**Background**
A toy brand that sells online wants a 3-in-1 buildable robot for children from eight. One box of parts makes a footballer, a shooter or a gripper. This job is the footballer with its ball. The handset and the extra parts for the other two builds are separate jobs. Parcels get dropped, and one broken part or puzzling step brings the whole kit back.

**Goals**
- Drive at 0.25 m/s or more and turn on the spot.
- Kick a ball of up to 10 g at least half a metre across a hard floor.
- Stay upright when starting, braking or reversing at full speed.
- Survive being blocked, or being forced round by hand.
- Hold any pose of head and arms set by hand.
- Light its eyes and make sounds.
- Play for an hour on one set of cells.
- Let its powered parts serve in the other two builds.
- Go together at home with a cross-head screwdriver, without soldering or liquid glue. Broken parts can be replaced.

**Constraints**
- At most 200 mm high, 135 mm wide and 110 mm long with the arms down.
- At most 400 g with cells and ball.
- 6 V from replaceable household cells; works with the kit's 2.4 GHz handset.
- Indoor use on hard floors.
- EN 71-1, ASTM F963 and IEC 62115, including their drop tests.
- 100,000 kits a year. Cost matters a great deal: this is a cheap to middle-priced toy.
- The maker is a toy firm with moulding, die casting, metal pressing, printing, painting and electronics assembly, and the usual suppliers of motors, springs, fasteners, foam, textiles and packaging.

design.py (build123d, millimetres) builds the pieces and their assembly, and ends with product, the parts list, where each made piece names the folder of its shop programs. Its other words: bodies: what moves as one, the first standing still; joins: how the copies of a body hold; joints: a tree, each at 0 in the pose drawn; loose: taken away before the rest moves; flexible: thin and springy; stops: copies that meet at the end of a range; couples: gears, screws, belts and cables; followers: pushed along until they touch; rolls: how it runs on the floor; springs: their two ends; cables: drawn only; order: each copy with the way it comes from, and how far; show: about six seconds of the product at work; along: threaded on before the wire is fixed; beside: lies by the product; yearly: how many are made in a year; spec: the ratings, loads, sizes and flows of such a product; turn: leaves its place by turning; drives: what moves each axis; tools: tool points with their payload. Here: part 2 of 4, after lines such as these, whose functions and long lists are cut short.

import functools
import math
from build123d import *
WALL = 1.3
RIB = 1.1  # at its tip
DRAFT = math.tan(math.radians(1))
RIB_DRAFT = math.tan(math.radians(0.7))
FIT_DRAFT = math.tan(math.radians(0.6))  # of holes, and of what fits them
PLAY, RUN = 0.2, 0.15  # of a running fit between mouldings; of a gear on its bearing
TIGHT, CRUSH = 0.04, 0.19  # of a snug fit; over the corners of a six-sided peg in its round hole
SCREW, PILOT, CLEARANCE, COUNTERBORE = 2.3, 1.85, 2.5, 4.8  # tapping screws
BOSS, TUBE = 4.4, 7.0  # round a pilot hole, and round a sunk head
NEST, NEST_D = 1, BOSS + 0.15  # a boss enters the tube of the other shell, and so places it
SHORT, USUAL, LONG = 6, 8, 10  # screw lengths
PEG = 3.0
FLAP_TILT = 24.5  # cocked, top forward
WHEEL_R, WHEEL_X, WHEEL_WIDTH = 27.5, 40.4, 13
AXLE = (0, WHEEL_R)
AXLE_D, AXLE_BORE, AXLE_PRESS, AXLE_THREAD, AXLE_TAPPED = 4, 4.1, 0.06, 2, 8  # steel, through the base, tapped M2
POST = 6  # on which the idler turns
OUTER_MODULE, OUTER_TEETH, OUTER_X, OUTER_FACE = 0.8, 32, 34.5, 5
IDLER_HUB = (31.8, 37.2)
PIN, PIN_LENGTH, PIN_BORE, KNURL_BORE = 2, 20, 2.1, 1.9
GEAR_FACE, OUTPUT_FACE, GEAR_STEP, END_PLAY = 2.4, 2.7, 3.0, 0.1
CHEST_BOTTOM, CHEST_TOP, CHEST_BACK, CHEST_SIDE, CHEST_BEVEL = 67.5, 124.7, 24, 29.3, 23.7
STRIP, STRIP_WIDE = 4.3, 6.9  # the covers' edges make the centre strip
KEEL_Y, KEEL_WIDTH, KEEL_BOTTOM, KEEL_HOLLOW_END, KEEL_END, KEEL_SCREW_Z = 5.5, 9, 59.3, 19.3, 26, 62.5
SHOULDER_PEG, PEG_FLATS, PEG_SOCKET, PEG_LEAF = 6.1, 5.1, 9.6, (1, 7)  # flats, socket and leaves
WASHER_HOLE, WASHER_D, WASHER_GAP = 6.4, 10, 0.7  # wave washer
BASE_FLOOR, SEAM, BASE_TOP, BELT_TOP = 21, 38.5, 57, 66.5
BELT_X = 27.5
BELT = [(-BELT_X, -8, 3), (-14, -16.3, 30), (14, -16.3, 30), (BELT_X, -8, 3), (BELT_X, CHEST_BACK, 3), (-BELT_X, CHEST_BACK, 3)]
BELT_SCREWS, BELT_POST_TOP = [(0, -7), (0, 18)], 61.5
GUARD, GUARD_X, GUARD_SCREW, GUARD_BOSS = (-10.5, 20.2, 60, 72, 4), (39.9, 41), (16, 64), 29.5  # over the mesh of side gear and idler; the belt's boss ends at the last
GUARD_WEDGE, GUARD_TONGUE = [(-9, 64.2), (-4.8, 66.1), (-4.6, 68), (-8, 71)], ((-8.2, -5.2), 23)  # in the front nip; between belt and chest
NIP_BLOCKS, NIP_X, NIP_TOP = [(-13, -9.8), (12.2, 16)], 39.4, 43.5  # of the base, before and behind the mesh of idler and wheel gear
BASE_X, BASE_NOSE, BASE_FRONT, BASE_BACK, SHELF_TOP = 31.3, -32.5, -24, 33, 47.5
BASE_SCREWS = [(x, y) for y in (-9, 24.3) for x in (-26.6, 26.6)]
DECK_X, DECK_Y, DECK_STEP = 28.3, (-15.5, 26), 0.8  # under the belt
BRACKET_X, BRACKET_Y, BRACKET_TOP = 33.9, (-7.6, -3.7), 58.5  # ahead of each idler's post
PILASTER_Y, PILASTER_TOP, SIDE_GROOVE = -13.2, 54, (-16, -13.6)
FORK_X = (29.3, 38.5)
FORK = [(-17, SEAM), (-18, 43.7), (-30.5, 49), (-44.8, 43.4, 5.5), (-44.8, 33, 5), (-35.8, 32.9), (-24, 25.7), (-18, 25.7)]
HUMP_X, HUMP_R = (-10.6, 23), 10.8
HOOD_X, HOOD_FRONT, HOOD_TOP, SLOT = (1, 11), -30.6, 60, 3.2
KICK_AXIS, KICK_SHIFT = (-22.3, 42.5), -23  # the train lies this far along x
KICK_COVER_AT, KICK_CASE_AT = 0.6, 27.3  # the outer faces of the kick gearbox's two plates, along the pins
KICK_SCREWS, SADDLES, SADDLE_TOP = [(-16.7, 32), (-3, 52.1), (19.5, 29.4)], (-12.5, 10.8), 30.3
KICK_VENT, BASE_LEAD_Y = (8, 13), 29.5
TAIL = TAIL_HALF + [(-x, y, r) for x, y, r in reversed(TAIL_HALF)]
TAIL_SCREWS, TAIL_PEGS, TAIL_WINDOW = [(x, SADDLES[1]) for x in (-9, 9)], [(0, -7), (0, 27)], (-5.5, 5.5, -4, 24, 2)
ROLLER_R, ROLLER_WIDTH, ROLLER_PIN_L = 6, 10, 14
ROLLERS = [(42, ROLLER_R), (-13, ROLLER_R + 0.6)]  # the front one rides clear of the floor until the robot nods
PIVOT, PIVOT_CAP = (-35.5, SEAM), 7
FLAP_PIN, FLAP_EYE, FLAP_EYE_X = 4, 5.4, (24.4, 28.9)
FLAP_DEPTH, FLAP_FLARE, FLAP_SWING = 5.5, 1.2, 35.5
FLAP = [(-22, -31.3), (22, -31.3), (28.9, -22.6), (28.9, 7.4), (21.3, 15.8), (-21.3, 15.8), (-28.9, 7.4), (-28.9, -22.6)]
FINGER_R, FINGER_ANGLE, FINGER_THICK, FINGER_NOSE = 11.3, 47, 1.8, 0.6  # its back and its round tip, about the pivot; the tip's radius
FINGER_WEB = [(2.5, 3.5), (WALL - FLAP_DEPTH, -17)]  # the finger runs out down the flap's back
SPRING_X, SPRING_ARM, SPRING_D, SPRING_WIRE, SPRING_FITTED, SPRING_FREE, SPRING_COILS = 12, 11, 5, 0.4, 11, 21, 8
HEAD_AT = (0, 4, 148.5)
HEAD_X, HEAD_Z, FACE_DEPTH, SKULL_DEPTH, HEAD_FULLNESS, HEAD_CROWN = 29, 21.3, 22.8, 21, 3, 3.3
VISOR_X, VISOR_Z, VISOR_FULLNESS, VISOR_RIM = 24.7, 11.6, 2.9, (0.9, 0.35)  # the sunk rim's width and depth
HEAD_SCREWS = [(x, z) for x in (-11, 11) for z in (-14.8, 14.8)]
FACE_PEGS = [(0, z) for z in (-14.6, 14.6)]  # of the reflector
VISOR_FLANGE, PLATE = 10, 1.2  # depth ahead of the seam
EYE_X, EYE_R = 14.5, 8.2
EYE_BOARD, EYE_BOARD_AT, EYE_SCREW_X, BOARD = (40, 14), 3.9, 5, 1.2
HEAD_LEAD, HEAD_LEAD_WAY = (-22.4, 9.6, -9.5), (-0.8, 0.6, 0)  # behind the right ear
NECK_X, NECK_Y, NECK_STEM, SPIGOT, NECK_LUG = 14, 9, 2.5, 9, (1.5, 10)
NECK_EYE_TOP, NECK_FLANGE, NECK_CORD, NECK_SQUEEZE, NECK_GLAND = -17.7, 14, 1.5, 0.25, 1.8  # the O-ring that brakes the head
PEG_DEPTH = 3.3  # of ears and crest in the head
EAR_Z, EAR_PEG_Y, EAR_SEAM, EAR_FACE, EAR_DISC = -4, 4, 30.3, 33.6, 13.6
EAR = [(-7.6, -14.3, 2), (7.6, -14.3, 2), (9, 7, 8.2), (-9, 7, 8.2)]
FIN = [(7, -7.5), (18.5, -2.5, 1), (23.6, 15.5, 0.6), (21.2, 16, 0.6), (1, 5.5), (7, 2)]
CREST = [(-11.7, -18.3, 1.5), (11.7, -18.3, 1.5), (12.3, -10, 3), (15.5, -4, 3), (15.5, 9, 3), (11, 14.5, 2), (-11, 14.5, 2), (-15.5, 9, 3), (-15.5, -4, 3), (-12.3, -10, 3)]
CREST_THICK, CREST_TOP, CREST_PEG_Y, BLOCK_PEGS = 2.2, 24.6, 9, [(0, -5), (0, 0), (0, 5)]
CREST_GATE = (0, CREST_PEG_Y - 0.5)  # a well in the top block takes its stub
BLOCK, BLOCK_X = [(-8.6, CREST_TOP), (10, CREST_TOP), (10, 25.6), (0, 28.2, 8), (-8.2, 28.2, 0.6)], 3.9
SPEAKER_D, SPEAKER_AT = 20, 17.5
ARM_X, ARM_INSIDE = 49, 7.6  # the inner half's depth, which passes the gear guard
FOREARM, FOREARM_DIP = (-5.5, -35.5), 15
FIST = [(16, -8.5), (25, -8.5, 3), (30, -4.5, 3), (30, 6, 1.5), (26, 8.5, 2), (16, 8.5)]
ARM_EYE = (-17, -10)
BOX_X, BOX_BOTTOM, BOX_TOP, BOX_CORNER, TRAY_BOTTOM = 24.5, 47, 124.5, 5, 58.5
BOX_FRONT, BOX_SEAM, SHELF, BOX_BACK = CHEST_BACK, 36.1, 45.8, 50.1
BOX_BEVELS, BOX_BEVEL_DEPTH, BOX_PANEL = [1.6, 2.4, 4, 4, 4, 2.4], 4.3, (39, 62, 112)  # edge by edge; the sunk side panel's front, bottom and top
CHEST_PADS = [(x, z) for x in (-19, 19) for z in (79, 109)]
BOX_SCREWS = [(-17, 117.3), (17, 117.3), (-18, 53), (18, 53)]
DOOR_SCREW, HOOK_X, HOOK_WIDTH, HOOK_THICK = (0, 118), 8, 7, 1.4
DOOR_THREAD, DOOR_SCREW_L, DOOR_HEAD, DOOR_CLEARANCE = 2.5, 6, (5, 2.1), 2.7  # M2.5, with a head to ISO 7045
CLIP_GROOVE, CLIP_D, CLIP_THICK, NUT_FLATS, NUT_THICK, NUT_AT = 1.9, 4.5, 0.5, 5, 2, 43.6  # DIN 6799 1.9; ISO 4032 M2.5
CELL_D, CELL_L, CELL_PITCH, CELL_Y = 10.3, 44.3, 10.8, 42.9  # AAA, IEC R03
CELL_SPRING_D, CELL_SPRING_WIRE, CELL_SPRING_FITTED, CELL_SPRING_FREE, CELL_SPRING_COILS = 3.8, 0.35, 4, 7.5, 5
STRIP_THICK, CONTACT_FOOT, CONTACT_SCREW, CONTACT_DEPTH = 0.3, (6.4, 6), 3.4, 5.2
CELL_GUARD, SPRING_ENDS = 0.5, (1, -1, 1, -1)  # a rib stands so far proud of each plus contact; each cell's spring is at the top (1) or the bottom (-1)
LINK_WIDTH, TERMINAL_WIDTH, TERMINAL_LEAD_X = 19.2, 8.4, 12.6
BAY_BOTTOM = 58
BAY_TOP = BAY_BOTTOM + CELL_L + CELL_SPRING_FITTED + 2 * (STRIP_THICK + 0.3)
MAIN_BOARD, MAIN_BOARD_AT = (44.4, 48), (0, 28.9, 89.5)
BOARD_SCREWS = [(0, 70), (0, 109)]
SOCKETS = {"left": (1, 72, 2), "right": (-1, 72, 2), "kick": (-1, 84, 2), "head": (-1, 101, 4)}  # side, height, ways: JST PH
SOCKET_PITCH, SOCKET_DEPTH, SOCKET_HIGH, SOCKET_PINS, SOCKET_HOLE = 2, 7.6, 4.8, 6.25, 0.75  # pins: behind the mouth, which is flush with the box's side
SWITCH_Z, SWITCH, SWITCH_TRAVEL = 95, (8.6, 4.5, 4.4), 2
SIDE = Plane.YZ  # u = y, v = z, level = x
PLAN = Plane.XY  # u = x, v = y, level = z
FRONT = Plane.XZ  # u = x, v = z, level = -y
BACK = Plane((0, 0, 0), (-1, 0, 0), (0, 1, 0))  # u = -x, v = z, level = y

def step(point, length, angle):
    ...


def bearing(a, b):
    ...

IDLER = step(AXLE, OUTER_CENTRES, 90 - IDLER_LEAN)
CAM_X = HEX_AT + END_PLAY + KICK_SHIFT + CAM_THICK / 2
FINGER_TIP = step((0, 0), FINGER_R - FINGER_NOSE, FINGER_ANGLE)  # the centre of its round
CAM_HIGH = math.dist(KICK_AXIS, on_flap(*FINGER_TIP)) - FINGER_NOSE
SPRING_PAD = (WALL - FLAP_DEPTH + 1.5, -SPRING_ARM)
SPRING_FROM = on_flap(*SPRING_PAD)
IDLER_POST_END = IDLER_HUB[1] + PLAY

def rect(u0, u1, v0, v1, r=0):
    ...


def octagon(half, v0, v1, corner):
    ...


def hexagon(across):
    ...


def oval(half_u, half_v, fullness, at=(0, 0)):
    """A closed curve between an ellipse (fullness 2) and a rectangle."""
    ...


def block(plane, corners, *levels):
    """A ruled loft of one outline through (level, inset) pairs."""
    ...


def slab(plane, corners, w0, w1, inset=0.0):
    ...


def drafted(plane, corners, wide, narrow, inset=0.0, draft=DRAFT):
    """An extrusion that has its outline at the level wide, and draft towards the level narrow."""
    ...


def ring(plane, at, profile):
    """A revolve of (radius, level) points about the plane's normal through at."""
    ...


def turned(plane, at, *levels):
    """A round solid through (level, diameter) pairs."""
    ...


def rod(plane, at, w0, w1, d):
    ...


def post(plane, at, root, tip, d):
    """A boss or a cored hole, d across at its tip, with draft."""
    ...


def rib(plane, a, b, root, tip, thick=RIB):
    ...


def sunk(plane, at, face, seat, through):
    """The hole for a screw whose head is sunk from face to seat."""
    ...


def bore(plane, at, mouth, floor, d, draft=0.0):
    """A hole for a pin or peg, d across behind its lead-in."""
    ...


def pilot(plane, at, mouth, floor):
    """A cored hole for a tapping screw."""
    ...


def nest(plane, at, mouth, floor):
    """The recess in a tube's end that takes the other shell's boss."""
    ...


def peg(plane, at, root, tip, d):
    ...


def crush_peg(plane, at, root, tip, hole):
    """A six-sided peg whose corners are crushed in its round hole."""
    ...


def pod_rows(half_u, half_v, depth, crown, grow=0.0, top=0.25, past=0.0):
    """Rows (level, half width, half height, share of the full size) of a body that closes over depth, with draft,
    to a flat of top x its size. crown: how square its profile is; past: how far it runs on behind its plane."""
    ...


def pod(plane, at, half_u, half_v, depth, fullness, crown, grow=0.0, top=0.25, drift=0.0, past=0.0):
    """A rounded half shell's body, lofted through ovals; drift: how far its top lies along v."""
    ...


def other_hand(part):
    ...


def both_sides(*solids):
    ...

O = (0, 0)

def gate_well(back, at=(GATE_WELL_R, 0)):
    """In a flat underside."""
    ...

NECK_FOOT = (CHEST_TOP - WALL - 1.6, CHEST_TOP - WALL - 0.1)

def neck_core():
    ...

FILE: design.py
def make_neck():
    """A plate with a foot that the chest halves trap, and a spigot on which the head turns; y = 0 is its axis."""
    head, eye = HEAD_AT[2] - HEAD_Z - 0.1, HEAD_AT[2] + NECK_EYE_TOP + 0.1
    low, high = NECK_FOOT
    right = [(5.5, low), (5.5, high), (NECK_STEM, high), (NECK_STEM, CHEST_TOP), (6.5, CHEST_TOP), (6.5, CHEST_TOP + 0.4), (NECK_X, CHEST_TOP + 0.4), (NECK_X, head - 0.2)]
    section = right + [(-x, z) for x, z in reversed(right)]
    with BuildPart() as neck:
        add(block(FRONT, section, (-NECK_Y, 0.1), (0, 0), (NECK_Y, 0.1)))
        add(turned(PLAN, O, (head - 1, 13), (head, 13), (head, SPIGOT), (eye, SPIGOT), (eye + 0.1, NECK_FLANGE), (eye + 1.6, NECK_FLANGE), (eye + 1.8, 1)))
        add(block(BACK, rect(-NECK_LUG[0], NECK_LUG[0], eye + 0.2, eye + 4.5), (1, -0.11), (NECK_LUG[1], 0)))
        add([neck_core(), *(block(plane, rect(-1.2, 1.2, high + 0.3, CHEST_TOP + 0.4), (NECK_Y + 1, -0.1), (0.7, 0.02)) for plane in (FRONT, BACK))], mode=Mode.SUBTRACT)
    return neck.part


def belt_body(inset=0.0, start=BASE_TOP):
    return block(PLAN, BELT, (start, inset + DRAFT * (start - BASE_TOP)), (BELT_TOP - 0.7 - inset, inset + 0.15), (BELT_TOP - inset, inset + 0.8))


def keel_slot():
    corners = rect(-KEEL_END, KEEL_END, KEEL_Y - KEEL_WIDTH / 2, KEEL_Y + KEEL_WIDTH / 2)
    return block(PLAN, corners, (BELT_TOP - 2.5, -0.05), (BELT_TOP - 0.5, -0.05), (BELT_TOP + 0.1, -0.55))


def make_belt():
    with BuildPart() as belt:
        add([belt_body(), block(PLAN, [(-7, -15.5), (-6, -18.1), (0, -18.6), (6, -18.1), (7, -15.5)], (BASE_TOP, 0), (BELT_TOP - 0.3, [0.9, 0.9, 0.9, 0.9, 0]))])
        add(belt_body(WALL, BASE_TOP - 1), mode=Mode.SUBTRACT)
        add([post(PLAN, at, BELT_TOP - 1, BELT_POST_TOP, TUBE) for at in BELT_SCREWS])
        y, z = GUARD_SCREW
        add(both_sides(rib(PLAN, (21, y), (BELT_X - 0.8, y), BELT_TOP - 1, z - BOSS / 2, BOSS), post(SIDE, GUARD_SCREW, BELT_X - 1, GUARD_BOSS, BOSS)))
        add([keel_slot(), *both_sides(pilot(SIDE, GUARD_SCREW, GUARD_BOSS, GUARD_BOSS + WALL - USUAL - 0.5)), rod(SIDE, (KEEL_Y, KEEL_SCREW_Z), -BASE_X, BASE_X, CLEARANCE), *(sunk(PLAN, at, BELT_TOP + 1, BELT_POST_TOP + WALL, BASE_TOP) for at in BELT_SCREWS)], mode=Mode.SUBTRACT)
    return belt.part


@functools.cache
def make_gear_guard_left():
    """Its plate lies between the gears and the arm's sweep. A wedge and the screw's tube fill the nips before and behind the mesh;
    a tongue between belt and chest keeps it from turning."""
    (inner, outer), (tongue, tongue_end) = GUARD_X, GUARD_TONGUE
    with BuildPart() as guard:
        add([block(SIDE, rect(*GUARD), (inner, 0), (outer - 0.3, 0.02), (outer, 0.3)), drafted(SIDE, GUARD_WEDGE, inner + 0.5, CHEST_SIDE + 0.4, draft=RIB_DRAFT),
             drafted(SIDE, rect(*tongue, BELT_TOP + 0.1, CHEST_BOTTOM + 0.2), CHEST_SIDE + 1, tongue_end, draft=FIT_DRAFT), post(SIDE, GUARD_SCREW, inner + 0.5, GUARD_BOSS - NEST, TUBE)])
        add([nest(SIDE, GUARD_SCREW, GUARD_BOSS - NEST, GUARD_BOSS), sunk(SIDE, GUARD_SCREW, outer + 0.1, GUARD_BOSS + WALL, GUARD_BOSS)], mode=Mode.SUBTRACT)
    return guard.part


def make_gear_guard_right():
    return other_hand(make_gear_guard_left())


# ================================================================ base, flap and tail


def forks(way, inset):
    """The two arms that carry the flap: their upper (way 1) or lower (-1) halves."""
    start = SEAM - way * bool(inset)
    sides = [rect(*sorted(side * x for x in FORK_X), -50, -10) for side in (1, -1)]
    return [(slab(SIDE, FORK, -45, 45, inset) & drafted(PLAN, side, start, SEAM + way * 14, inset)).solid() for side in sides]


def base_upper_bodies(inset=0.0):
    start, top = SEAM - bool(inset), BASE_TOP - DECK_STEP - inset
    main = block(PLAN, rect(-BASE_X, BASE_X, BASE_FRONT, BASE_BACK, 1.8), (start, inset), (top - 0.7, [inset + s for s in (2.5, 1.4, 0.4, 1.4)]), (top, [inset + s for s in (3.1, 2, 1, 2)]))
    shelf = block(PLAN, rect(-FORK_X[0] - 0.9, FORK_X[0] + 0.9, BASE_NOSE, -18), (start, inset), (SHELF_TOP - 2.5 - inset / 2, inset + 0.15), (SHELF_TOP - inset, [inset + s for s in (2.8, 0.2, 0.2, 0.2)]))
    front, crest = KICK_AXIS[0] - HUMP_R, KICK_AXIS[1] + HUMP_R
    hump = slab(SIDE, [(front - 0.2, 30), (front + 0.1, crest, HUMP_R), (-10, crest), (-10, 30)], -30, 30, inset) & drafted(PLAN, rect(*HUMP_X, -40, -17), start, BASE_TOP, inset)
    hood = block(PLAN, rect(*HOOD_X, HOOD_FRONT, -19.5), (SHELF_TOP - 3, inset), (HOOD_TOP - inset - 0.6, inset + 0.4), (HOOD_TOP - inset, inset + 0.9))
    throat = drafted(PLAN, rect(*HOOD_X, -26, -16), SHELF_TOP - 3, top - 0.2, inset + 0.1)
    deck = block(PLAN, rect(-DECK_X, DECK_X, *DECK_Y, 1.8), (top - 1, inset), (BASE_TOP - inset, inset + 0.5))
    return [main + deck, shelf, hump.solid(), hood + throat, *forks(1, inset)]


def base_lower_bodies(inset=0.0):
    slope, start = 10 / (SEAM - BASE_FLOOR), SEAM + bool(inset)
    lean = lambda z: [inset * 1.15 + slope * (SEAM - z), *[inset + DRAFT * (SEAM - z)] * 3]
    main = block(PLAN, [(0.3 - BASE_X, BASE_NOSE), (BASE_X - 0.3, BASE_NOSE), (BASE_X, BASE_BACK, 1.8), (-BASE_X, BASE_BACK, 1.8)], (start, lean(start)), (BASE_FLOOR + inset, lean(BASE_FLOOR + inset)))
    return [main, *forks(-1, inset)]


def saddles(floor):
    """Two ribs that the kick gearbox straddles; their raised middles lead it in and place it."""
    left, right = KICK_COVER_AT + KICK_SHIFT, KICK_CASE_AT + KICK_SHIFT
    middle = lambda y: block(PLAN, rect(left + WALL + 0.05, right - WALL - 0.05, y - RIB / 2, y + RIB / 2), (SADDLE_TOP, 0), (SADDLE_TOP + 1.6, [0.1, 0.4, 0.1, 0.4]))
    return [rib(PLAN, (left, y), (right, y), floor, SADDLE_TOP) + middle(y) for y in SADDLES]


def flap_pin_shank(plane, at, grow=0.0):
    inner, outer = FLAP_EYE_X[1], FORK_X[1] + PLAY
    return turned(plane, at, (inner, FLAP_PIN + grow), (outer, FLAP_PIN + grow + 2 * FIT_DRAFT * (outer - inner)))


def base_notches():
    """Half round seats on the seam: the bearings of the flap's pins, and the way of the kick motor's lead."""
    return [*both_sides(flap_pin_shank(SIDE, PIVOT, PLAY)), rod(SIDE, (BASE_LEAD_Y, SEAM), 2 - BASE_X, -BASE_X - 1, 2.4)]


def idler_post():
    shoulder, end = IDLER_HUB[0] - END_PLAY, IDLER_POST_END
    return turned(SIDE, IDLER, (DECK_X - 0.6, 7.2), (shoulder, 7.1), (shoulder, POST + 2 * RIB_DRAFT * (end - shoulder - 0.3)), (end - 0.3, POST), (end, POST - 0.6))


def post_pilot(side):
    return pilot(SIDE, IDLER, side * IDLER_POST_END, side * (DECK_X - 0.3))


def axle_hole(side):
    """The axle slides through the right collar and is pressed into the left one."""
    return bore(SIDE, AXLE, side * (OUTER_X - END_PLAY), side * (BASE_X - 2.5), AXLE_D - AXLE_PRESS if side > 0 else AXLE_D + TIGHT)


def bracket_pocket(reach=BRACKET_X + 1):
    """In the front of the right bracket. It is open to the side too, for the slide."""
    return slab(SIDE, rect(BRACKET_Y[0] - 0.1, BRACKET_Y[1] - 1.3, BRACKET_TOP - 9, BRACKET_TOP - 1.5), 3 - BRACKET_X, -reach)


def base_screw_holes():
    return [sunk(PLAN, at, BASE_FLOOR - 1, SEAM - NEST - WALL, SEAM - NEST) for at in BASE_SCREWS]


def cam_slot():
    return block(PLAN, rect(CAM_X - SLOT / 2, CAM_X + SLOT / 2, -36, HOOD_FRONT + 3), (KICK_AXIS[1] - CAM_HIGH, 0.1), (SEAM, 0), (HOOD_TOP - 1.7, 0.25))


def make_base_upper():
    ceiling = BASE_TOP - DECK_STEP - WALL + 0.5
    bracket = drafted(PLAN, rect(BELT_X - 0.1, BRACKET_X, *BRACKET_Y), SEAM, BRACKET_TOP, draft=RIB_DRAFT)
    pilaster = block(PLAN, rect(BASE_X - 2.5, BASE_X + 0.7, PILASTER_Y, BRACKET_Y[0] + 1), (SEAM, 0), (PILASTER_TOP - 2, [0.2, 1.05, 0, 0]), (PILASTER_TOP, [0.6, 2.3, 0, 0]))
    groove = block(PLAN, rect(BASE_X - 0.35, BASE_X + 2, *SIDE_GROOVE), (SEAM, 0), (BASE_TOP, [-0.25, 0, -0.25, -1.5]))
    nips = [drafted(PLAN, rect(BASE_X - 2.5, NIP_X, *ends), SEAM, NIP_TOP, draft=RIB_DRAFT) for ends in NIP_BLOCKS]  # they keep fingers out of the lower mesh
    with BuildPart() as shell:
        add([*base_upper_bodies(), *both_sides(idler_post(), bracket, pilaster, *nips), *(post(PLAN, at, BASE_TOP - 0.5, BELT_POST_TOP, 4.8) for at in BELT_SCREWS)])
        add([*base_upper_bodies(WALL), *both_sides(groove), bracket_pocket()], mode=Mode.SUBTRACT)
        within = base_upper_bodies(WALL / 2)[0]
        add([post(PLAN, at, ceiling + 0.5, SEAM - NEST, BOSS) & within for at in BASE_SCREWS] + [rib(PLAN, (x, y), (1.2 * x, y), ceiling, SEAM + 0.3, 3) & within for x, y in BASE_SCREWS])
        add([*base_notches(), cam_slot(), *(pilot(PLAN, at, SEAM - NEST, ceiling - 1) for at in BASE_SCREWS), *(pilot(PLAN, at, BELT_POST_TOP, ceiling) for at in BELT_SCREWS),
             *(post_pilot(side) for side in (1, -1))], mode=Mode.SUBTRACT)
    return shell.part


def spring_pocket():
    return post(BACK, (-SPRING_X, SPRING_FROM[1]), BASE_NOSE, SPRING_FROM[0] + SPRING_FITTED, SPRING_D + 0.6)


def make_base_lower():
    floor, seat = BASE_FLOOR + WALL - 0.5, SPRING_FROM[0] + SPRING_FITTED
    with BuildPart() as shell:
        add([*base_lower_bodies(), *both_sides(post(SIDE, AXLE, BASE_X - 1, OUTER_X - END_PLAY, AXLE_D + 4))])
        add(base_lower_bodies(WALL), mode=Mode.SUBTRACT)
        within = base_lower_bodies(WALL / 2)[0]
        cup = block(PLAN, rect(SPRING_X - 4.2, SPRING_X + 4.2, BASE_NOSE, seat + WALL), (floor, -0.15), (SPRING_FROM[1] + 2, 0), (SPRING_FROM[1] + 4.3, [0, 2, 0.1, 2]))
        ties = [rib(PLAN, (x, y), (1.2 * x, y), floor, SEAM - NEST, TUBE - 2) for x, y in BASE_SCREWS]
        add([*(part & within for part in (cup, *ties)), *saddles(floor), *(post(PLAN, at, floor, SEAM, TUBE) for at in BASE_SCREWS), *(post(PLAN, at, floor, SADDLE_TOP - 0.3, BOSS) for at in TAIL_SCREWS),
             *(rib(PLAN, (side * (BASE_X - 1), y), (side * (BASE_X - 5), y), floor, WHEEL_R + 6) for side in (1, -1) for y in (-3, 3))])
        add([*base_notches(), cam_slot(), spring_pocket(), *base_screw_holes(), *(nest(PLAN, at, SEAM, SEAM - NEST) for at in BASE_SCREWS), *(axle_hole(side) for side in (1, -1)),
             *(pilot(PLAN, at, BASE_FLOOR, BASE_FLOOR + USUAL - 0.3) for at in TAIL_SCREWS), *(rod(PLAN, at, BASE_FLOOR - 1, floor + 1, PEG + 0.15) for at in TAIL_PEGS)], mode=Mode.SUBTRACT)
    return shell.part


def flap_body(inset=0.0):
    return block(FRONT, FLAP, (-bool(inset), inset - FLAP_FLARE * bool(inset) / FLAP_DEPTH), (FLAP_DEPTH - inset, inset + FLAP_FLARE * (1 - inset / FLAP_DEPTH)))


def flap_eye_hole(side):
    return bore(SIDE, O, side * FLAP_EYE_X[1], side * (FLAP_EYE_X[0] - 0.3), PEG)


def make_flap():
    """Upright, about its pivot."""
    face, inner = FLAP_DEPTH, WALL - FLAP_DEPTH - 0.5
    raised = lambda corners, high, bevel=0.3: block(FRONT, corners, (face - 0.5, 0), (face + high - bevel, 0.03), (face + high, bevel))
    apron = [(-20.3, -27), (20.3, -27), (26, -20.6), (26, -7.5), (13.2, -7.5), (11, -10.5), (-11, -10.5), (-13.2, -7.5), (-26, -7.5), (-26, -20.6)]
    panel = [(-10, -11.5), (10, -11.5), (12, -6), (12, 6.2, 1), (-12, 6.2, 1), (-12, -6)]
    field = [(-19, -4), (19, -4), (19, 13.2), (8.4, 13.2), (7.6, 9.4), (-7.6, 9.4), (-8.4, 13.2), (-19, 13.2)]
    released = FLAP_TILT - FLAP_SWING
    nose = step(KICK_AXIS, HUMP_R + 1, 150)
    stop = step(O, math.dist(PIVOT, nose), bearing(PIVOT, nose) - released)
    with BuildPart() as flap:
        add([flap_body(), raised(field, 0.35, 0.2), raised(apron, 0.8), raised(panel, 2.2, 0.6), raised(rect(-18.5, 18.5, -18, -10), 2)])
        add([flap_body(WALL), block(FRONT, rect(-10.3, 10.3, -8, 4.5), (face - 2, 0), (face + 0.6, 0.1))], mode=Mode.SUBTRACT)
        add([slab(FRONT, rect(-2, 2, 6.6, 8.2), face - 0.6, face + 1), *(rod(FRONT, (x, -14), face + 1.2, face + 3, 1.3) for x in (-14, 0, 14)),
             *(slab(FRONT, rect(x - 0.6, x + 0.6, -25.3, -21.2, 0.5), face + 0.4, face + 2) for x in (k * 4.4 for k in range(-4, 5)))], mode=Mode.SUBTRACT)
        # eyes for the pins, the cam's finger, the stop and the spring's seat
        add(both_sides(rod(SIDE, O, *FLAP_EYE_X, FLAP_EYE), drafted(FRONT, rect(FLAP_EYE_X[0], FLAP_EYE_X[1] - 1.2, -FLAP_EYE / 2, FLAP_EYE / 2), 0, -inner, draft=-RIB_DRAFT)))
        add([flap_eye_hole(side) for side in (1, -1)], mode=Mode.SUBTRACT)
        with BuildSketch(SIDE.offset(CAM_X)):
            with BuildLine():
                under, back, top = step(FINGER_TIP, FINGER_NOSE, 310), step(O, FINGER_R, FINGER_ANGLE), step(O, FINGER_R, 88)
                rim, deep = FLAP[4][1] - WALL / 2, inner - 1.6
                ThreePointArc(under, step(FINGER_TIP, FINGER_NOSE, 0), back)
                ThreePointArc(back, step(O, FINGER_R, 65), top)
                Polyline(top, (0, rim), (inner, rim - 1), (inner, 5), (deep, 5), (deep, FINGER_WEB[-1][1]), *reversed(FINGER_WEB), under)
            make_face()
        blade = extrude(amount=FINGER_THICK, both=True, mode=Mode.PRIVATE)
        cheeks = drafted(BACK, rect(-CAM_X - FINGER_THICK / 2 - 0.1, -CAM_X + FINGER_THICK / 2 + 0.1, -20, 20), deep, FINGER_R, draft=RIB_DRAFT)
        add(blade & cheeks)
        add(slab(SIDE, [(inner, stop[1] - 1.15), (stop[0] + 1, stop[1] - 1, 0.99), (stop[0] + 1, stop[1] + 1, 0.99), (inner, stop[1] + 3.2)], 14, 20) & drafted(BACK, rect(-18.5, -15.5, 0, 20), inner, 5))
        seat = Plane((SPRING_X, *SPRING_PAD), (1, 0, 0), (0, *step(O, 1, -FLAP_TILT)))
        add(post(BACK, (-SPRING_X, SPRING_PAD[1]), inner, 1, SPRING_D + 0.6).split(seat, Keep.BOTTOM))
        add(turned(seat, O, (-0.2, 4), (2.8, 0.9)))
    return flap.part


def make_flap_pin():
    """It runs in the fork, and its tip is pressed into the flap's eye; its head is the cap on the fork's side."""
    head = FORK_X[1] + PLAY
    with BuildPart() as pin:
        add([turned(PLAN, O, (head, PIVOT_CAP + 0.1), (head + WALL - 0.4, PIVOT_CAP), (head + WALL, PIVOT_CAP - 0.8)), flap_pin_shank(PLAN, O), crush_peg(PLAN, O, FLAP_EYE_X[1], FLAP_EYE_X[0], PEG)])
    return pin.part


def make_tail():
    """A tray under the base, with lugs at its sides and a fork for a roller at each end."""
    (rear, rear_z), (front, front_z) = ROLLERS
    fork = lambda y, z, before, behind: [(y - before, 15), (y - 3.5, z - 3, 2.5), (y + 3.5, z - 3, 2.5), (y + behind, 15)]
    lugs = [(-5.6, 15), (-5.2, 11.3), (-1.6, 11.3), (-1.2, 14.4), (4, 14.4), (4.4, 11), (9, 11), (9.4, 15)]
    below = [(-25, 15), *fork(front, front_z, 4, 4), *lugs, *fork(rear, rear_z, 9, 5), (55, 15), (55, 0), (-25, 0)]
    with BuildPart() as tail:
        add([drafted(PLAN, TAIL, BASE_FLOOR, 2, draft=RIB_DRAFT), *(peg(PLAN, at, BASE_FLOOR, BASE_FLOOR + WALL + 0.3, PEG) for at in TAIL_PEGS)])
        add([drafted(PLAN, TAIL, 1, BASE_FLOOR - WALL, WALL + 0.1, RIB_DRAFT), drafted(PLAN, rect(*TAIL_WINDOW), BASE_FLOOR - WALL - 0.1, BASE_FLOOR + 0.1), slab(SIDE, below, -20, 20)], mode=Mode.SUBTRACT)
        add([*(rod(SIDE, at, -10, 10, PIN - TIGHT) for at in ROLLERS), *(rod(PLAN, at, 15, BASE_FLOOR + 1, CLEARANCE) for at in TAIL_SCREWS)], mode=Mode.SUBTRACT)
    return tail.part


def make_roller():
    half = ROLLER_WIDTH / 2
    with BuildPart() as roller:
        with BuildSketch(Plane.XZ):
            with BuildLine():
                ThreePointArc((ROLLER_R - 1, -half + 1), (ROLLER_R, 0), (ROLLER_R - 1, half - 1))
                for s in (1, -1):
                    Polyline((ROLLER_R - 1, s * (half - 1)), (ROLLER_R - 2.1, s * (half - 1)), (ROLLER_R - 2.2, s * 0.8), (2.3, s * 0.8), (2.2, s * half), (PIN_BORE / 2, s * half))
                Line((PIN_BORE / 2, -half), (PIN_BORE / 2, half))
            make_face()
        revolve(axis=Axis.Z)
    return roller.part


def coil(d, wire, length):
    with BuildPart() as spring:
        with BuildSketch():
            Circle(d / 2)
            Circle(d / 2 - wire, mode=Mode.SUBTRACT)
        extrude(amount=length)
    return spring.part


def make_kick_spring():
    return coil(SPRING_D, SPRING_WIRE, SPRING_FITTED)


# ================================================================ head, about its middle


@functools.cache
def face_body(grow=0.0, past=0.0):
    return pod(FRONT, O, HEAD_X, HEAD_Z, FACE_DEPTH, HEAD_FULLNESS, HEAD_CROWN, grow, past=past)


@functools.cache
def skull_body(grow=0.0, past=0.0):
    return pod(BACK, O, HEAD_X, HEAD_Z, SKULL_DEPTH, HEAD_FULLNESS, HEAD_CROWN, grow, 0.5, past=past)


@functools.cache
def head_body(grow):
    """Both shells as one body, on which crest and ears lie."""
    back, front = (pod_rows(HEAD_X, HEAD_Z, depth, HEAD_CROWN, grow, top) for depth, top in ((SKULL_DEPTH, 0.5), (FACE_DEPTH, 0.25)))
    return Solid.make_loft([FRONT.offset(way * w) * oval(u, v, HEAD_FULLNESS) for way, rows in ((-1, back[:0:-1]), (1, front)) for w, u, v, share in rows])


def visor_prism(grow, back=VISOR_FLANGE - 3):
    size = lambda w: (VISOR_X + grow + DRAFT * (20 - w), VISOR_Z + grow + DRAFT * (20 - w))
    return Solid.make_loft([FRONT.offset(w) * oval(*size(w), VISOR_FULLNESS) for w in (back, FACE_DEPTH + 2)], ruled=True)


def neck_eye(plane):
    """Half of the pad that turns on the neck's spigot."""
    return drafted(plane, rect(-7.4, 7.4, -HEAD_Z - 1, NECK_EYE_TOP + 0.15), 15, 0, draft=FIT_DRAFT)


def peg_pads(plane):
    """They give the holes for ears and crest their depth."""
    ears = [rect(*sorted((side * (HEAD_X - PEG_DEPTH), side * (HEAD_X + 1))), EAR_Z - 2.8, EAR_Z + 2.8) for side in (1, -1)]
    return [drafted(plane, corners, 16, 0.3, draft=FIT_DRAFT) for corners in (*ears, rect(-2.8, 2.8, HEAD_Z - PEG_DEPTH, HEAD_Z + 1))]


def head_lead_slot():
    """Open to the seam under the right ear, so that the lead is laid in with its plug on."""
    z = HEAD_LEAD[2]
    return drafted(BACK, rect(22, HEAD_X + 1, z - 1.4, z + 1.4), -1, 14.6, draft=FIT_DRAFT)


def neck_hole():
    floor, gland = NECK_EYE_TOP - NECK_GLAND, SPIGOT + 2 * (NECK_CORD - NECK_SQUEEZE)
    return turned(PLAN, O, (-HEAD_Z - 1, SPIGOT + PLAY), (floor - 0.1, SPIGOT + PLAY), (floor, gland), (NECK_EYE_TOP + 1, gland))


def peg_holes(way):
    """For the ears and the crest, in the front (way -1) or back (1) shell."""
    ears = [rod(SIDE, (way * EAR_PEG_Y, EAR_Z), side * (HEAD_X - PEG_DEPTH - 0.6), side * (HEAD_X + 1), PEG) for side in (1, -1)]
    return [*ears, rod(PLAN, (0, way * CREST_PEG_Y), HEAD_Z - PEG_DEPTH - 0.6, HEAD_Z + 1, PEG)]


def make_head_front():
    seat = VISOR_FLANGE + PLATE
    with BuildPart() as shell:
        add(face_body())
        add([face_body(-WALL, 1), visor_prism(0.1 + VISOR_RIM[0], seat) - face_body(-VISOR_RIM[1])], mode=Mode.SUBTRACT)
        bosses = [post(FRONT, at, FACE_DEPTH, seat, BOSS) + rib(FRONT, at, (at[0], at[1] * 1.5), FACE_DEPTH, seat + 0.3, 2.4) for at in HEAD_SCREWS]
        bosses += [post(FRONT, at, FACE_DEPTH, seat, PEG + 2.2) + rib(FRONT, at, (0, at[1] * 1.5), FACE_DEPTH, seat + 0.3, 3.6) for at in FACE_PEGS]
        add([part & face_body(-WALL / 2) for part in (*bosses, neck_eye(FRONT), *peg_pads(FRONT))])
        add([visor_prism(0.1, seat + 0.5), neck_hole(), *peg_holes(-1), *(pilot(FRONT, at, seat, seat + 7) for at in HEAD_SCREWS), *(bore(FRONT, at, seat, seat + PEG_DEPTH + 0.6, PEG) for at in FACE_PEGS)], mode=Mode.SUBTRACT)
    return shell.part


def head_screw_holes():
    floor = PLATE + NEST - VISOR_FLANGE
    return [sunk(BACK, at, SKULL_DEPTH + 1, floor + WALL, floor) for at in HEAD_SCREWS]


def make_head_back():
    with BuildPart() as shell:
        add(skull_body())
        add(skull_body(-WALL, 1), mode=Mode.SUBTRACT)
        ties = [rib(BACK, (x, z * 1.1), (x, z * 1.5), SKULL_DEPTH, 0.3, 4.4) for x, z in HEAD_SCREWS]
        seat = ring(BACK, O, [(SPEAKER_D / 2 - 1.8, SKULL_DEPTH), (SPEAKER_D / 2 - 1.8, SPEAKER_AT), (SPEAKER_D / 2 + 0.1, SPEAKER_AT), (SPEAKER_D / 2 + 0.1, SPEAKER_AT - 1.8), (SPEAKER_D / 2 + 1.2, SPEAKER_AT - 1.8), (SPEAKER_D / 2 + 1.3, SKULL_DEPTH)])
        within = skull_body(-WALL / 2) + slab(BACK, rect(-16, 16, -19, 19), 0, -VISOR_FLANGE)
        tubes = [post(BACK, at, SKULL_DEPTH, PLATE - VISOR_FLANGE, TUBE) + tie for at, tie in zip(HEAD_SCREWS, ties)]
        add([part & within for part in (*tubes, seat)] + [part & skull_body(-WALL / 2) for part in (neck_eye(BACK), *peg_pads(BACK))])
        grille = [O, *(step(O, 3.7, 60 * k) for k in range(6)), *(step(O, 6.5, 30 + 60 * k) for k in range(6))]
        add([neck_hole(), *peg_holes(1), *head_screw_holes(), *(nest(BACK, at, PLATE - VISOR_FLANGE, PLATE + NEST - VISOR_FLANGE) for at in HEAD_SCREWS), head_lead_slot(),
             *(rod(BACK, at, SPEAKER_AT, SKULL_DEPTH + 1, 2.5) for at in grille)], mode=Mode.SUBTRACT)
    return shell.part


def head_flange(level):
    return slab(FRONT, rect(-14.3, 14.3, -17.4, 17.4, 2.5), level, level + PLATE)


def visor_room(wall):
    return (face_body(-0.15 - wall) & visor_prism(-wall, VISOR_FLANGE - 1)).solid()


def make_visor():
    with BuildPart() as visor:
        add([face_body(-0.15) & visor_prism(0, VISOR_FLANGE), head_flange(VISOR_FLANGE)])
        add([visor_room(WALL), *(rod(FRONT, at, 0, 20, CLEARANCE) for at in HEAD_SCREWS), *(rod(FRONT, at, 0, 20, PEG + 0.4) for at in FACE_PEGS)], mode=Mode.SUBTRACT)
    return visor.part


def eye_dish(x, grow=0.0):
    """The stepped reflector round one lamp; with grow, the hollow behind it."""
    w = VISOR_FLANGE
    if grow:
        return ring(FRONT, (x, 0), [(3.9, w - 2), (3.9, w - 0.2), (EYE_R - 1.3, w + 2.8), (EYE_R - 1.2, w - 2)])
    return ring(FRONT, (x, 0), [(2.6, w - 0.5), (2.6, w + 1), (3.8, w + 1.4), (3.9, w + 2.2), (5.2, w + 2.7), (5.3, w + 3.5), (6.7, w + 4), (6.8, w + 4.8), (EYE_R - 0.1, w + 4.8), (EYE_R, w - 0.5)])


def make_reflector():
    """Two pegs through the visor's flange hold both in the face; four spigots place the skull."""
    back = VISOR_FLANGE - PLATE
    with BuildPart() as plate:
        extrude(Face(FRONT.offset(back) * oval(VISOR_X, VISOR_Z, VISOR_FULLNESS)), PLATE, (0, -1, 0))
        add([head_flange(back), *(eye_dish(side * EYE_X) for side in (1, -1)), *(post(FRONT, (side * EYE_SCREW_X, 0), back + 0.5, EYE_BOARD_AT, BOSS) for side in (1, -1))])
        add([*(post(FRONT, at, back + 0.5, back - NEST, BOSS) for at in HEAD_SCREWS), *(crush_peg(FRONT, at, back + 0.5, VISOR_FLANGE + PLATE + PEG_DEPTH, PEG) for at in FACE_PEGS)])
        add([*(rod(FRONT, at, 0, 20, CLEARANCE) for at in HEAD_SCREWS), *(eye_dish(side * EYE_X, 1) for side in (1, -1)), *(rod(FRONT, (side * EYE_X, 0), 0, 20, 5.3) for side in (1, -1)),
             *(pilot(FRONT, (side * EYE_SCREW_X, 0), EYE_BOARD_AT, back + 0.1) for side in (1, -1))], mode=Mode.SUBTRACT)
    return plate.part


def make_crest():
    ridge = [(-15.5, 18), (10, 18), (10, CREST_TOP), (-10.5, CREST_TOP), (-11, 23.7), (-13, 23.5), (-13.4, 22.8), (-15.3, 22.5)]
    with BuildPart() as crest:
        add(head_body(CREST_THICK) & slab(PLAN, CREST, 12, 30))
        add(slab(SIDE, ridge, -8, 8) & drafted(PLAN, rect(-7.4, 7.4, -20, 10), 18, CREST_TOP + 1, draft=0.15))
        add(head_body(0.05), mode=Mode.SUBTRACT)
        add([crush_peg(PLAN, (0, way * CREST_PEG_Y), HEAD_Z + 0.5, HEAD_Z - PEG_DEPTH, PEG) for way in (1, -1)])
        add([bore(PLAN, at, CREST_TOP, HEAD_Z - 2, PEG) for at in BLOCK_PEGS], mode=Mode.SUBTRACT)
    return crest.part

def make_top_block():
    with BuildPart() as top:
        add(slab(SIDE, BLOCK, -5, 5) & drafted(PLAN, rect(-BLOCK_X, BLOCK_X, -12, 12), CREST_TOP, 30, draft=0.06))
        add([crush_peg(PLAN, at, CREST_TOP + 0.5, CREST_TOP - 2.7, PEG) for at in BLOCK_PEGS])
        add(gate_well(CREST_TOP, CREST_GATE), mode=Mode.SUBTRACT)
    return top.part


def ear_room():
    return drafted(SIDE, EAR, HEAD_X - 5, EAR_FACE - 2.2, 1.3)


@functools.cache
def make_ear_left():
    with BuildPart() as ear:
        add(block(SIDE, EAR, (HEAD_X - 4, 0.1), (EAR_SEAM, 0), (EAR_FACE - 1, 0.35), (EAR_FACE, 1.3)))
        add(block(SIDE, FIN, (EAR_SEAM, 0), (EAR_SEAM + 1.3, 0.03), (EAR_SEAM + 1.7, 0.3)))
        add([ear_room(), head_body(0.05)], mode=Mode.SUBTRACT)
        add([post(SIDE, (0, EAR_Z), EAR_FACE - 2, EAR_SEAM, PEG + 2.6), *(crush_peg(SIDE, (way * EAR_PEG_Y, EAR_Z), EAR_FACE - 2, HEAD_X - PEG_DEPTH, PEG) for way in (1, -1))])
        add([turned(SIDE, (0, EAR_Z), (EAR_FACE - 0.7, EAR_DISC + 0.3), (EAR_FACE + 1, EAR_DISC + 0.9)), bore(SIDE, (0, EAR_Z), EAR_FACE - 0.7, HEAD_X, PEG)], mode=Mode.SUBTRACT)
    return ear.part


def make_ear_right():
    return other_hand(make_ear_left())


def make_ear_disc():
    r = EAR_DISC / 2
    with BuildPart() as disc:
        with BuildSketch(Plane.XZ):
            with BuildLine():
                Polyline((0, 2.7), (0, 0), (r, 0), (r, 1.2))
                TangentArc((0, 2.7), (r, 1.2), tangent=(1, 0))
            make_face()
        revolve(axis=Axis.Z)
        add(crush_peg(PLAN, O, 0.5, -2.9, PEG))
        add(ring(PLAN, O, [(3, 2.9), (3.4, 2), (3.8, 2.9)]), mode=Mode.SUBTRACT)
        with PolarLocations(0, 4):
            add(slab(FRONT, [(3.6, 1.95), (r + 0.2, 0.9), (r + 0.2, 3), (3.6, 3)], -0.35, 0.35), mode=Mode.SUBTRACT)
    return disc.part


# ================================================================ arms: the left one, in halves that meet at x = 0


def arm_planes(way):
    """The seam of the outer (way 1) or inner (-1) half, and on it the forearm's frame: u away from the fist (outer) or to it (inner), v up."""
    along = Vector(0, *step(O, -1, FOREARM_DIP))
    return Plane((0, 0, 0), (0, way, 0), (way, 0, 0)), Plane((0, *FOREARM), along * -way, (way, 0, 0))


def on_forearm(corners, way):
    return [(-way * u, *rest) for u, *rest in corners]


@functools.cache
def arm_bodies(way, inset=0.0):
    seam, forearm = arm_planes(way)
    outer, past = way > 0, float(inset > 0)
    shoulder = pod(seam, (0, -0.5), 10.3, 10.8, 8.3 if outer else 14.5, 3.4, 2.8 if outer else 7, -inset, 0.35 if outer else 0.7, -4 if outer else 0, past)
    upper = pod(seam, (0.5 * way, -19), 7.8, 16, 7, 6, 3, -inset, 0.55, past=past)
    lower = pod(forearm, O, 16.5, 10.2, 9.5 if outer else ARM_INSIDE, 3, 2.6, -inset, 0.4, past=past)
    fist = block(forearm, on_forearm(FIST, way), (-past, inset), (4.6 - inset / 2, inset + 0.35), (7.5 - inset, inset + 2))
    wrist = Plane(forearm.origin + Vector(0 if outer else 9 - ARM_INSIDE, 0, 0), forearm.y_dir, forearm.x_dir * -way)
    cuff = turned(wrist, O, (8, 16.6 - 2 * inset), (13, 17.9 - 2 * inset), (15.5 - inset, 17.6 - 2 * inset), (16 - inset, 15.6 - 2 * inset), (19, 14.4 - 2 * inset)) & slab(seam, rect(-50, 50, -60, 0), -past, 12)
    return [shoulder, upper, lower, fist, cuff.solid()]


def thumb(way):
    return block(arm_planes(way)[1], on_forearm([(16.5, 7), (27, 7), (27, 10, 1), (23, 11.3, 2), (16.5, 9.6)], way), (0, 0), (2.2, 0.1), (2.8, 0.6))


def arm_strip(way):
    """The strip down the upper arm, and the notches that rib its front edge."""
    top = 8 if way > 0 else ARM_INSIDE
    strip = block(arm_planes(way)[0], rect(*sorted((-3.6 * way, 5 * way)), -26, -9), (3, 0), (top - 0.6, 0.2), (top, 0.8))
    return strip, [slab(SIDE, rect(-4.2, -2.4, z - 0.5, z + 0.5), way * (top - 0.8), way * 10) for z in range(-23, -12, 2)]


ARM_SCREWS = [(0.5, -19), step(FOREARM, -23, FOREARM_DIP)]
ARM_SEAT = -3


@functools.cache
def make_arm_outer_left():
    seam, forearm = arm_planes(1)
    with BuildPart() as arm:
        add(arm_bodies(1))
        band = pod(seam, (0.3, -0.5), 4.2, 11.3, 9, 8, 2.8, top=0.5, drift=-3.6)
        strip, notches = arm_strip(1)
        badge = block(forearm, on_forearm([(-12, -3.5), (8, -5.5), (13, -2.5), (13, 2), (7, 5.8), (-11, 6.2), (-15, 2)], 1), (3, -0.8), (9.7, 0), (10.4, 0.7))
        guard = block(forearm, on_forearm([(12, -6), (20, -5.5, 1), (23, -2.5, 1), (23, 2.5, 1), (20, 5, 1), (12, 5.5)], 1), (4, 0), (8.7, 0.3), (9.5, 1.2))
        elbow = block(forearm, on_forearm([(-12, -5), (-12, 7), (-17, 5.5), (-19.5, 1), (-17, -4)], 1), (0, 0), (6, 0.3), (8.5, 1.6))
        add([band, strip, badge, guard, elbow, thumb(1)])
        add(arm_bodies(1, WALL), mode=Mode.SUBTRACT)
        add(notches, mode=Mode.SUBTRACT)
        add([post(SIDE, O, 7.1, ARM_EYE[1] + WASHER_GAP + WALL, 5.6), *(post(SIDE, at, 6.5, -NEST, BOSS) for at in ARM_SCREWS)])
        add([post(SIDE, O, ARM_EYE[1], 6, 3), *(pilot(SIDE, at, -NEST, 5.6) for at in ARM_SCREWS)], mode=Mode.SUBTRACT)
    return arm.part


def arm_screw_holes():
    return [sunk(SIDE, at, -10, ARM_SEAT, -NEST) for at in ARM_SCREWS]


def arm_nests():
    return [nest(SIDE, at, 0, -NEST) for at in ARM_SCREWS]


@functools.cache
def make_arm_inner_left():
    strip, notches = arm_strip(-1)
    with BuildPart() as arm:
        add([*arm_bodies(-1), strip, thumb(-1), post(SIDE, O, -13.5, ARM_EYE[0], SHOULDER_PEG + 2.9)])
        add(arm_bodies(-1, WALL), mode=Mode.SUBTRACT)
        add(notches, mode=Mode.SUBTRACT)
        add([post(SIDE, O, -13.5, ARM_EYE[1], SHOULDER_PEG + 3.1), *(post(SIDE, at, -6.5, 0, TUBE) for at in ARM_SCREWS)])
        add([bore(SIDE, O, ARM_EYE[1], ARM_EYE[0] - 1, SHOULDER_PEG + PLAY + TIGHT, FIT_DRAFT), *arm_screw_holes(), *arm_nests()], mode=Mode.SUBTRACT)
    return arm.part


def make_arm_outer_right():
    return other_hand(make_arm_outer_left())


def make_arm_inner_right():
    return other_hand(make_arm_inner_left())


def make_shoulder_peg():
    """Its flats key it in the chest, whose side is z = 0, and two barbed leaves snap behind the socket; the barbs'
    backs slope, so that a firm pull takes the arm off for the kit's other forms. The arm's screws clamp its head against a wave washer."""
    head, barb = ARM_X + ARM_EYE[1] + WASHER_GAP - CHEST_SIDE, -PEG_SOCKET - END_PLAY
    across = lambda level: SHOULDER_PEG + 2 * FIT_DRAFT * level
    flat = lambda level: PEG_FLATS / 2 + FIT_DRAFT * level
    gap = flat(barb / 2) - PEG_LEAF[0]
    with BuildPart() as pin:
        add(turned(PLAN, O, (barb - 1.6, 4.6), (barb - 0.5, across(barb)), (head, across(head) - 0.1), (head + 0.02, WASHER_D), (head + WALL - 0.05, WASHER_D), (head + WALL, 2)))
        add([slab(FRONT, [(s * flat(0), 0), (s * 4, 0), (s * 4, barb - 0.85), (s * flat(barb), barb)], -4, 4) for s in (1, -1)], mode=Mode.SUBTRACT)
        add([slab(FRONT, rect(-gap, gap, barb - 4, barb + PEG_LEAF[1], 0.8), -4, 4), slab(FRONT, rect(-0.9, 0.9, 0.5, 2.4), -4, 4), shoulder_peg_core()], mode=Mode.SUBTRACT)
    return pin.part


def shoulder_peg_core():
    return post(PLAN, O, ARM_X - CHEST_SIDE + 10, PEG_LEAF[1] - PEG_SOCKET - END_PLAY - 0.01, 2.2)



BOX = octagon(BOX_X, BOX_BOTTOM, BOX_TOP, BOX_CORNER)
TRAY = [(-BOX_X, TRAY_BOTTOM), (BOX_X, TRAY_BOTTOM), *BOX[3:7]]
BOARD_TOP = MAIN_BOARD_AT[1] + BOARD
CELL_X = [(k - 1.5) * CELL_PITCH for k in range(4)]
CELL_ENDS = {-1: BAY_BOTTOM + 0.3 + STRIP_THICK, 1: BAY_TOP - 0.3 - STRIP_THICK}
# (x, end): where a contact stands, at the bottom (-1) or the top (1) of the bay
LINKS = [(-CELL_PITCH, -1), (CELL_PITCH, -1), (0, 1)]
TERMINALS = [(-1.5 * CELL_PITCH, 1), (1.5 * CELL_PITCH, 1)]
CONTACT_SCREWS = [(x, BAY_TOP + CONTACT_SCREW - 0.6 if end > 0 else BAY_BOTTOM - CONTACT_SCREW + 0.6) for x, end in LINKS + TERMINALS]


def tray_body(inset=0.0):
    start, bevel = BOX_SEAM + bool(inset), BOX_FRONT + BOX_BEVEL_DEPTH + inset * 0.4
    front = [b * (1 - 0.12 * inset) + 0.9 * inset for b in BOX_BEVELS]
    return block(BACK, TRAY, (start, inset + DRAFT * (BOX_SEAM - start)), (bevel, inset + DRAFT * (BOX_SEAM - bevel)), (BOX_FRONT + inset, front))


def socket_width(ways):
    """JST PH, side entry."""
    return SOCKET_PITCH * (ways - 1) + 3.9


def box_notches():
    """Windows for the sockets and for the switch's lever."""
    window = lambda side, z, half: block(BACK, rect(*sorted((-side * (BOX_X - 2), -side * (BOX_X + 1))), z - half, z + half), (BOARD_TOP, 0), (BOX_SEAM + 1, -0.15))
    return [*(window(side, z, socket_width(ways) / 2 + 0.3) for side, z, ways in SOCKETS.values()), window(1, SWITCH_Z, SWITCH_TRAVEL + 0.6)]


def make_box_front():
    floor = BOX_FRONT + WALL - 0.5
    with BuildPart() as tray:
        add([tray_body(), drafted(BACK, [*BOX[:3], (BOX_X, TRAY_BOTTOM + 1), (-BOX_X, TRAY_BOTTOM + 1), BOX[7]], BOX_SEAM, BOX_SEAM - WALL)])
        add([tray_body(WALL), *box_notches()], mode=Mode.SUBTRACT)
        add([*(post(BACK, at, floor if at[1] > TRAY_BOTTOM else BOX_SEAM - 0.5, SHELF - WALL, BOSS) for at in BOX_SCREWS), *(post(BACK, at, floor, MAIN_BOARD_AT[1], 5) for at in BOARD_SCREWS),
             post(BACK, DOOR_SCREW, floor, NUT_AT - NUT_THICK - 0.1, BOSS + 0.4)])  # it backs the door's nut
        add([rod(BACK, (x, z), floor, BOX_FRONT - DRAFT * (abs(x) - 2 - STRIP), 4) for x, z in CHEST_PADS])  # they bear on the chest's drafted back
        add([*(pilot(BACK, at, SHELF - WALL, floor + 1 if at[1] > TRAY_BOTTOM else BOX_SEAM) for at in BOX_SCREWS), *(pilot(BACK, at, MAIN_BOARD_AT[1], BOX_FRONT - 1) for at in BOARD_SCREWS),
             post(BACK, DOOR_SCREW, NUT_AT, floor + 1, DOOR_THREAD), *(rod(BACK, at, BOX_FRONT - 1, floor + 1, CLEARANCE) for at in CHEST_PADS)], mode=Mode.SUBTRACT)
    return tray.part


BOX_ENDS = [[(-BOX_X, BAY_TOP), (BOX_X, BAY_TOP), *BOX[3:7]], [*BOX[:3], (BOX_X, BAY_BOTTOM), (-BOX_X, BAY_BOTTOM), BOX[7]]]  # hollow, under the two shelves
DOOR_INSET = 1.9


def lead_slots():
    """In the bay's end wall, behind the terminals."""
    return [drafted(BACK, rect(x - 0.9, x + 0.9, BAY_TOP - 0.5, BAY_TOP + WALL + 0.3), SHELF + 1, CELL_Y - 2) for x in (-TERMINAL_LEAD_X, TERMINAL_LEAD_X)]


def hook_slots(reach=BOX_BOTTOM - 1):
    return [slab(BACK, rect(x - HOOK_WIDTH / 2 - PLAY, x + HOOK_WIDTH / 2 + PLAY, reach, BOX_BOTTOM + DOOR_INSET), SHELF, SHELF + HOOK_THICK + 0.1) for x in (-HOOK_X, HOOK_X)]


def clip_room():
    return rod(BACK, DOOR_SCREW, SHELF + 0.1, NUT_AT + WALL, CLIP_D + 0.7)


def cell_guards():
    """A cell's pip reaches its plus contact over the rib; the flat end of a reversed cell stops on it."""
    ends = lambda end: sorted((CELL_ENDS[end] - end * CELL_GUARD, CELL_ENDS[end] + end))
    return [drafted(BACK, rect(-x - 2.5, -x + 2.5, *ends(-end)), BOX_SEAM + 1, SHELF - CONTACT_DEPTH - 0.2, draft=FIT_DRAFT) for x, end in zip(CELL_X, SPRING_ENDS)]


def pole_signs():
    """Plus and minus, sunk in the bay's floor under each cell."""
    middle, floor = (BAY_BOTTOM + BAY_TOP) / 2, BOX_SEAM + WALL
    bar = lambda x, z, across, up: slab(BACK, rect(-x - across, -x + across, z - up, z + up), floor - 0.3, floor + 1)
    return [sign for x, end in zip(CELL_X, SPRING_ENDS) for sign in (bar(x, middle + 13 * end, 2.5, 0.6), bar(x, middle - 13 * end, 2.5, 0.6) + bar(x, middle - 13 * end, 0.6, 2.5))]


def make_box_back():
    under, (front, low, high) = SHELF - WALL, BOX_PANEL
    nut = [(DOOR_SCREW[0] + u, DOOR_SCREW[1] + v) for u, v in hexagon(NUT_FLATS - TIGHT)]
    panel = block(SIDE, [(front, low + 4, 6), (BOX_BACK + 1, low), (BOX_BACK + 1, high), (front, high - 4, 6)], (BOX_X + 0.1, 0), (BOX_X - 1, 0.8))
    panel -= drafted(BACK, BOX, BOX_SEAM, BOX_BACK + 2, 0.45)
    with BuildPart() as box:
        add(block(BACK, BOX, (BOX_SEAM, 0), (BOX_BACK - 0.6, 0.23), (BOX_BACK, 0.8)))
        bay = rect(-2 * CELL_PITCH - 0.2, 2 * CELL_PITCH + 0.2, BAY_BOTTOM, BAY_TOP)
        add([*(drafted(BACK, corners, BOX_SEAM - 1, under, WALL - 0.1) for corners in BOX_ENDS), drafted(BACK, BOX, BOX_BACK + 1, SHELF, DOOR_INSET - 0.1), block(BACK, bay, (BOX_SEAM + WALL, 0.12), (SHELF + 1, 0))], mode=Mode.SUBTRACT)
        add([*both_sides(panel), *pole_signs()], mode=Mode.SUBTRACT)
        add([*(post(BACK, at, SHELF - 1, SHELF - 5.6, BOSS) for at in CONTACT_SCREWS), post(BACK, DOOR_SCREW, SHELF - 1, NUT_AT - NUT_THICK, NUT_FLATS + 3), *(post(BACK, at, SHELF - 1, under - NEST, TUBE) for at in BOX_SCREWS[:2]),
             *(rib(BACK, (k * CELL_PITCH, BAY_BOTTOM + 8), (k * CELL_PITCH, BAY_TOP - 8), BOX_SEAM + 1, CELL_Y - 2.9) for k in (-1, 0, 1)), *cell_guards()])
        add([*(pilot(BACK, at, SHELF, BOX_SEAM) for at in CONTACT_SCREWS), *(rod(BACK, at, SHELF - 2, SHELF + 1, CLEARANCE) for at in BOX_SCREWS), *(nest(BACK, at, under - NEST, under) for at in BOX_SCREWS[:2]), *lead_slots(), *hook_slots(),
             block(BACK, nut, (NUT_AT - NUT_THICK - 0.01, -0.2), (NUT_AT - NUT_THICK + 0.3, 0), (NUT_AT, 0)), rod(BACK, DOOR_SCREW, NUT_AT - 1, SHELF, DOOR_CLEARANCE), clip_room()], mode=Mode.SUBTRACT)
    return box.part


def door_screw_hole():
    return turned(BACK, DOOR_SCREW, (BOX_BACK + 0.1, DOOR_HEAD[0] + 0.5), (SHELF + WALL, DOOR_HEAD[0] + 0.4), (SHELF + WALL, DOOR_CLEARANCE), (SHELF, DOOR_CLEARANCE))


def make_battery_door():
    """Two hooks hold its foot. A clip keeps its screw in it, which runs in a steel nut (IEC 62115)."""
    edge, inner = BOX_BOTTOM + DOOR_INSET + 0.1, BOX_BACK - WALL
    hook = [(SHELF, edge + WALL), (SHELF, edge), (SHELF + 0.3, edge - 1.4), (SHELF + HOOK_THICK - 0.1, edge - 1.4), (SHELF + HOOK_THICK, edge), (inner, edge), (inner, edge + WALL)]
    with BuildPart() as door:
        add([block(BACK, BOX, (inner, DOOR_INSET + 0.1), (BOX_BACK - 0.4, DOOR_INSET + 0.1), (BOX_BACK, DOOR_INSET + 0.4)), rod(BACK, DOOR_SCREW, SHELF, BOX_BACK - 1, DOOR_HEAD[0] + 3),
             *both_sides(slab(SIDE, hook, HOOK_X - HOOK_WIDTH / 2, HOOK_X + HOOK_WIDTH / 2))])
        add([door_screw_hole(), *(slab(BACK, rect(-8, 8, z, z + 1.2, 0.5), BOX_BACK - 0.3, BOX_BACK + 1) for z in (103, 106, 109))], mode=Mode.SUBTRACT)
    return door.part


def contact(width):
    """A plate that hangs into the bay from a foot on the shelf: the foot's underside is z = 0, the plate's face y = 0."""
    t, (foot, length) = STRIP_THICK, CONTACT_FOOT
    with BuildPart() as plate:
        with BuildSketch(SIDE):
            with BuildLine():
                FilletPolyline((length, t), (0, t), (0, -CONTACT_DEPTH), radius=2 * t)
                FilletPolyline((length, 0), (t, 0), (t, -CONTACT_DEPTH), radius=t)
                Line((length, 0), (length, t))
                Line((0, -CONTACT_DEPTH), (t, -CONTACT_DEPTH))
            make_face()
        extrude(amount=foot / 2, both=True)
        add(slab(BACK, rect(-width / 2, width / 2, -CONTACT_DEPTH, -t - 0.1, 0.5), 0, t))
        add(rod(PLAN, (0, CONTACT_SCREW), -1, 1, CLEARANCE), mode=Mode.SUBTRACT)
    return plate.part


def make_cell_link():
    return contact(LINK_WIDTH)


def make_cell_terminal():
    return contact(TERMINAL_WIDTH)


def make_cell_spring():
    return coil(CELL_SPRING_D, CELL_SPRING_WIRE, CELL_SPRING_FITTED)


def board(size, holes):
    with BuildPart() as laminate:
        with BuildSketch():
            Rectangle(*size)
            for u, v, d in holes:
                with Locations((u, v)):
                    Circle(d / 2, mode=Mode.SUBTRACT)
        extrude(amount=BOARD)
    return laminate.part


def on_board(x, z):
    """A place of the robot as the main board, whose parts face backward, has it."""
    return -x, z - MAIN_BOARD_AT[2]


SWITCH_X = MAIN_BOARD[0] / 2 - SWITCH[1] / 2
LED_PITCH, EYE_PADS = 2.54, [(-1.5, -4.5), (1.5, -4.5)]


def socket_pins(ways):
    return [(k - (ways - 1) / 2) * SOCKET_PITCH for k in range(ways)]
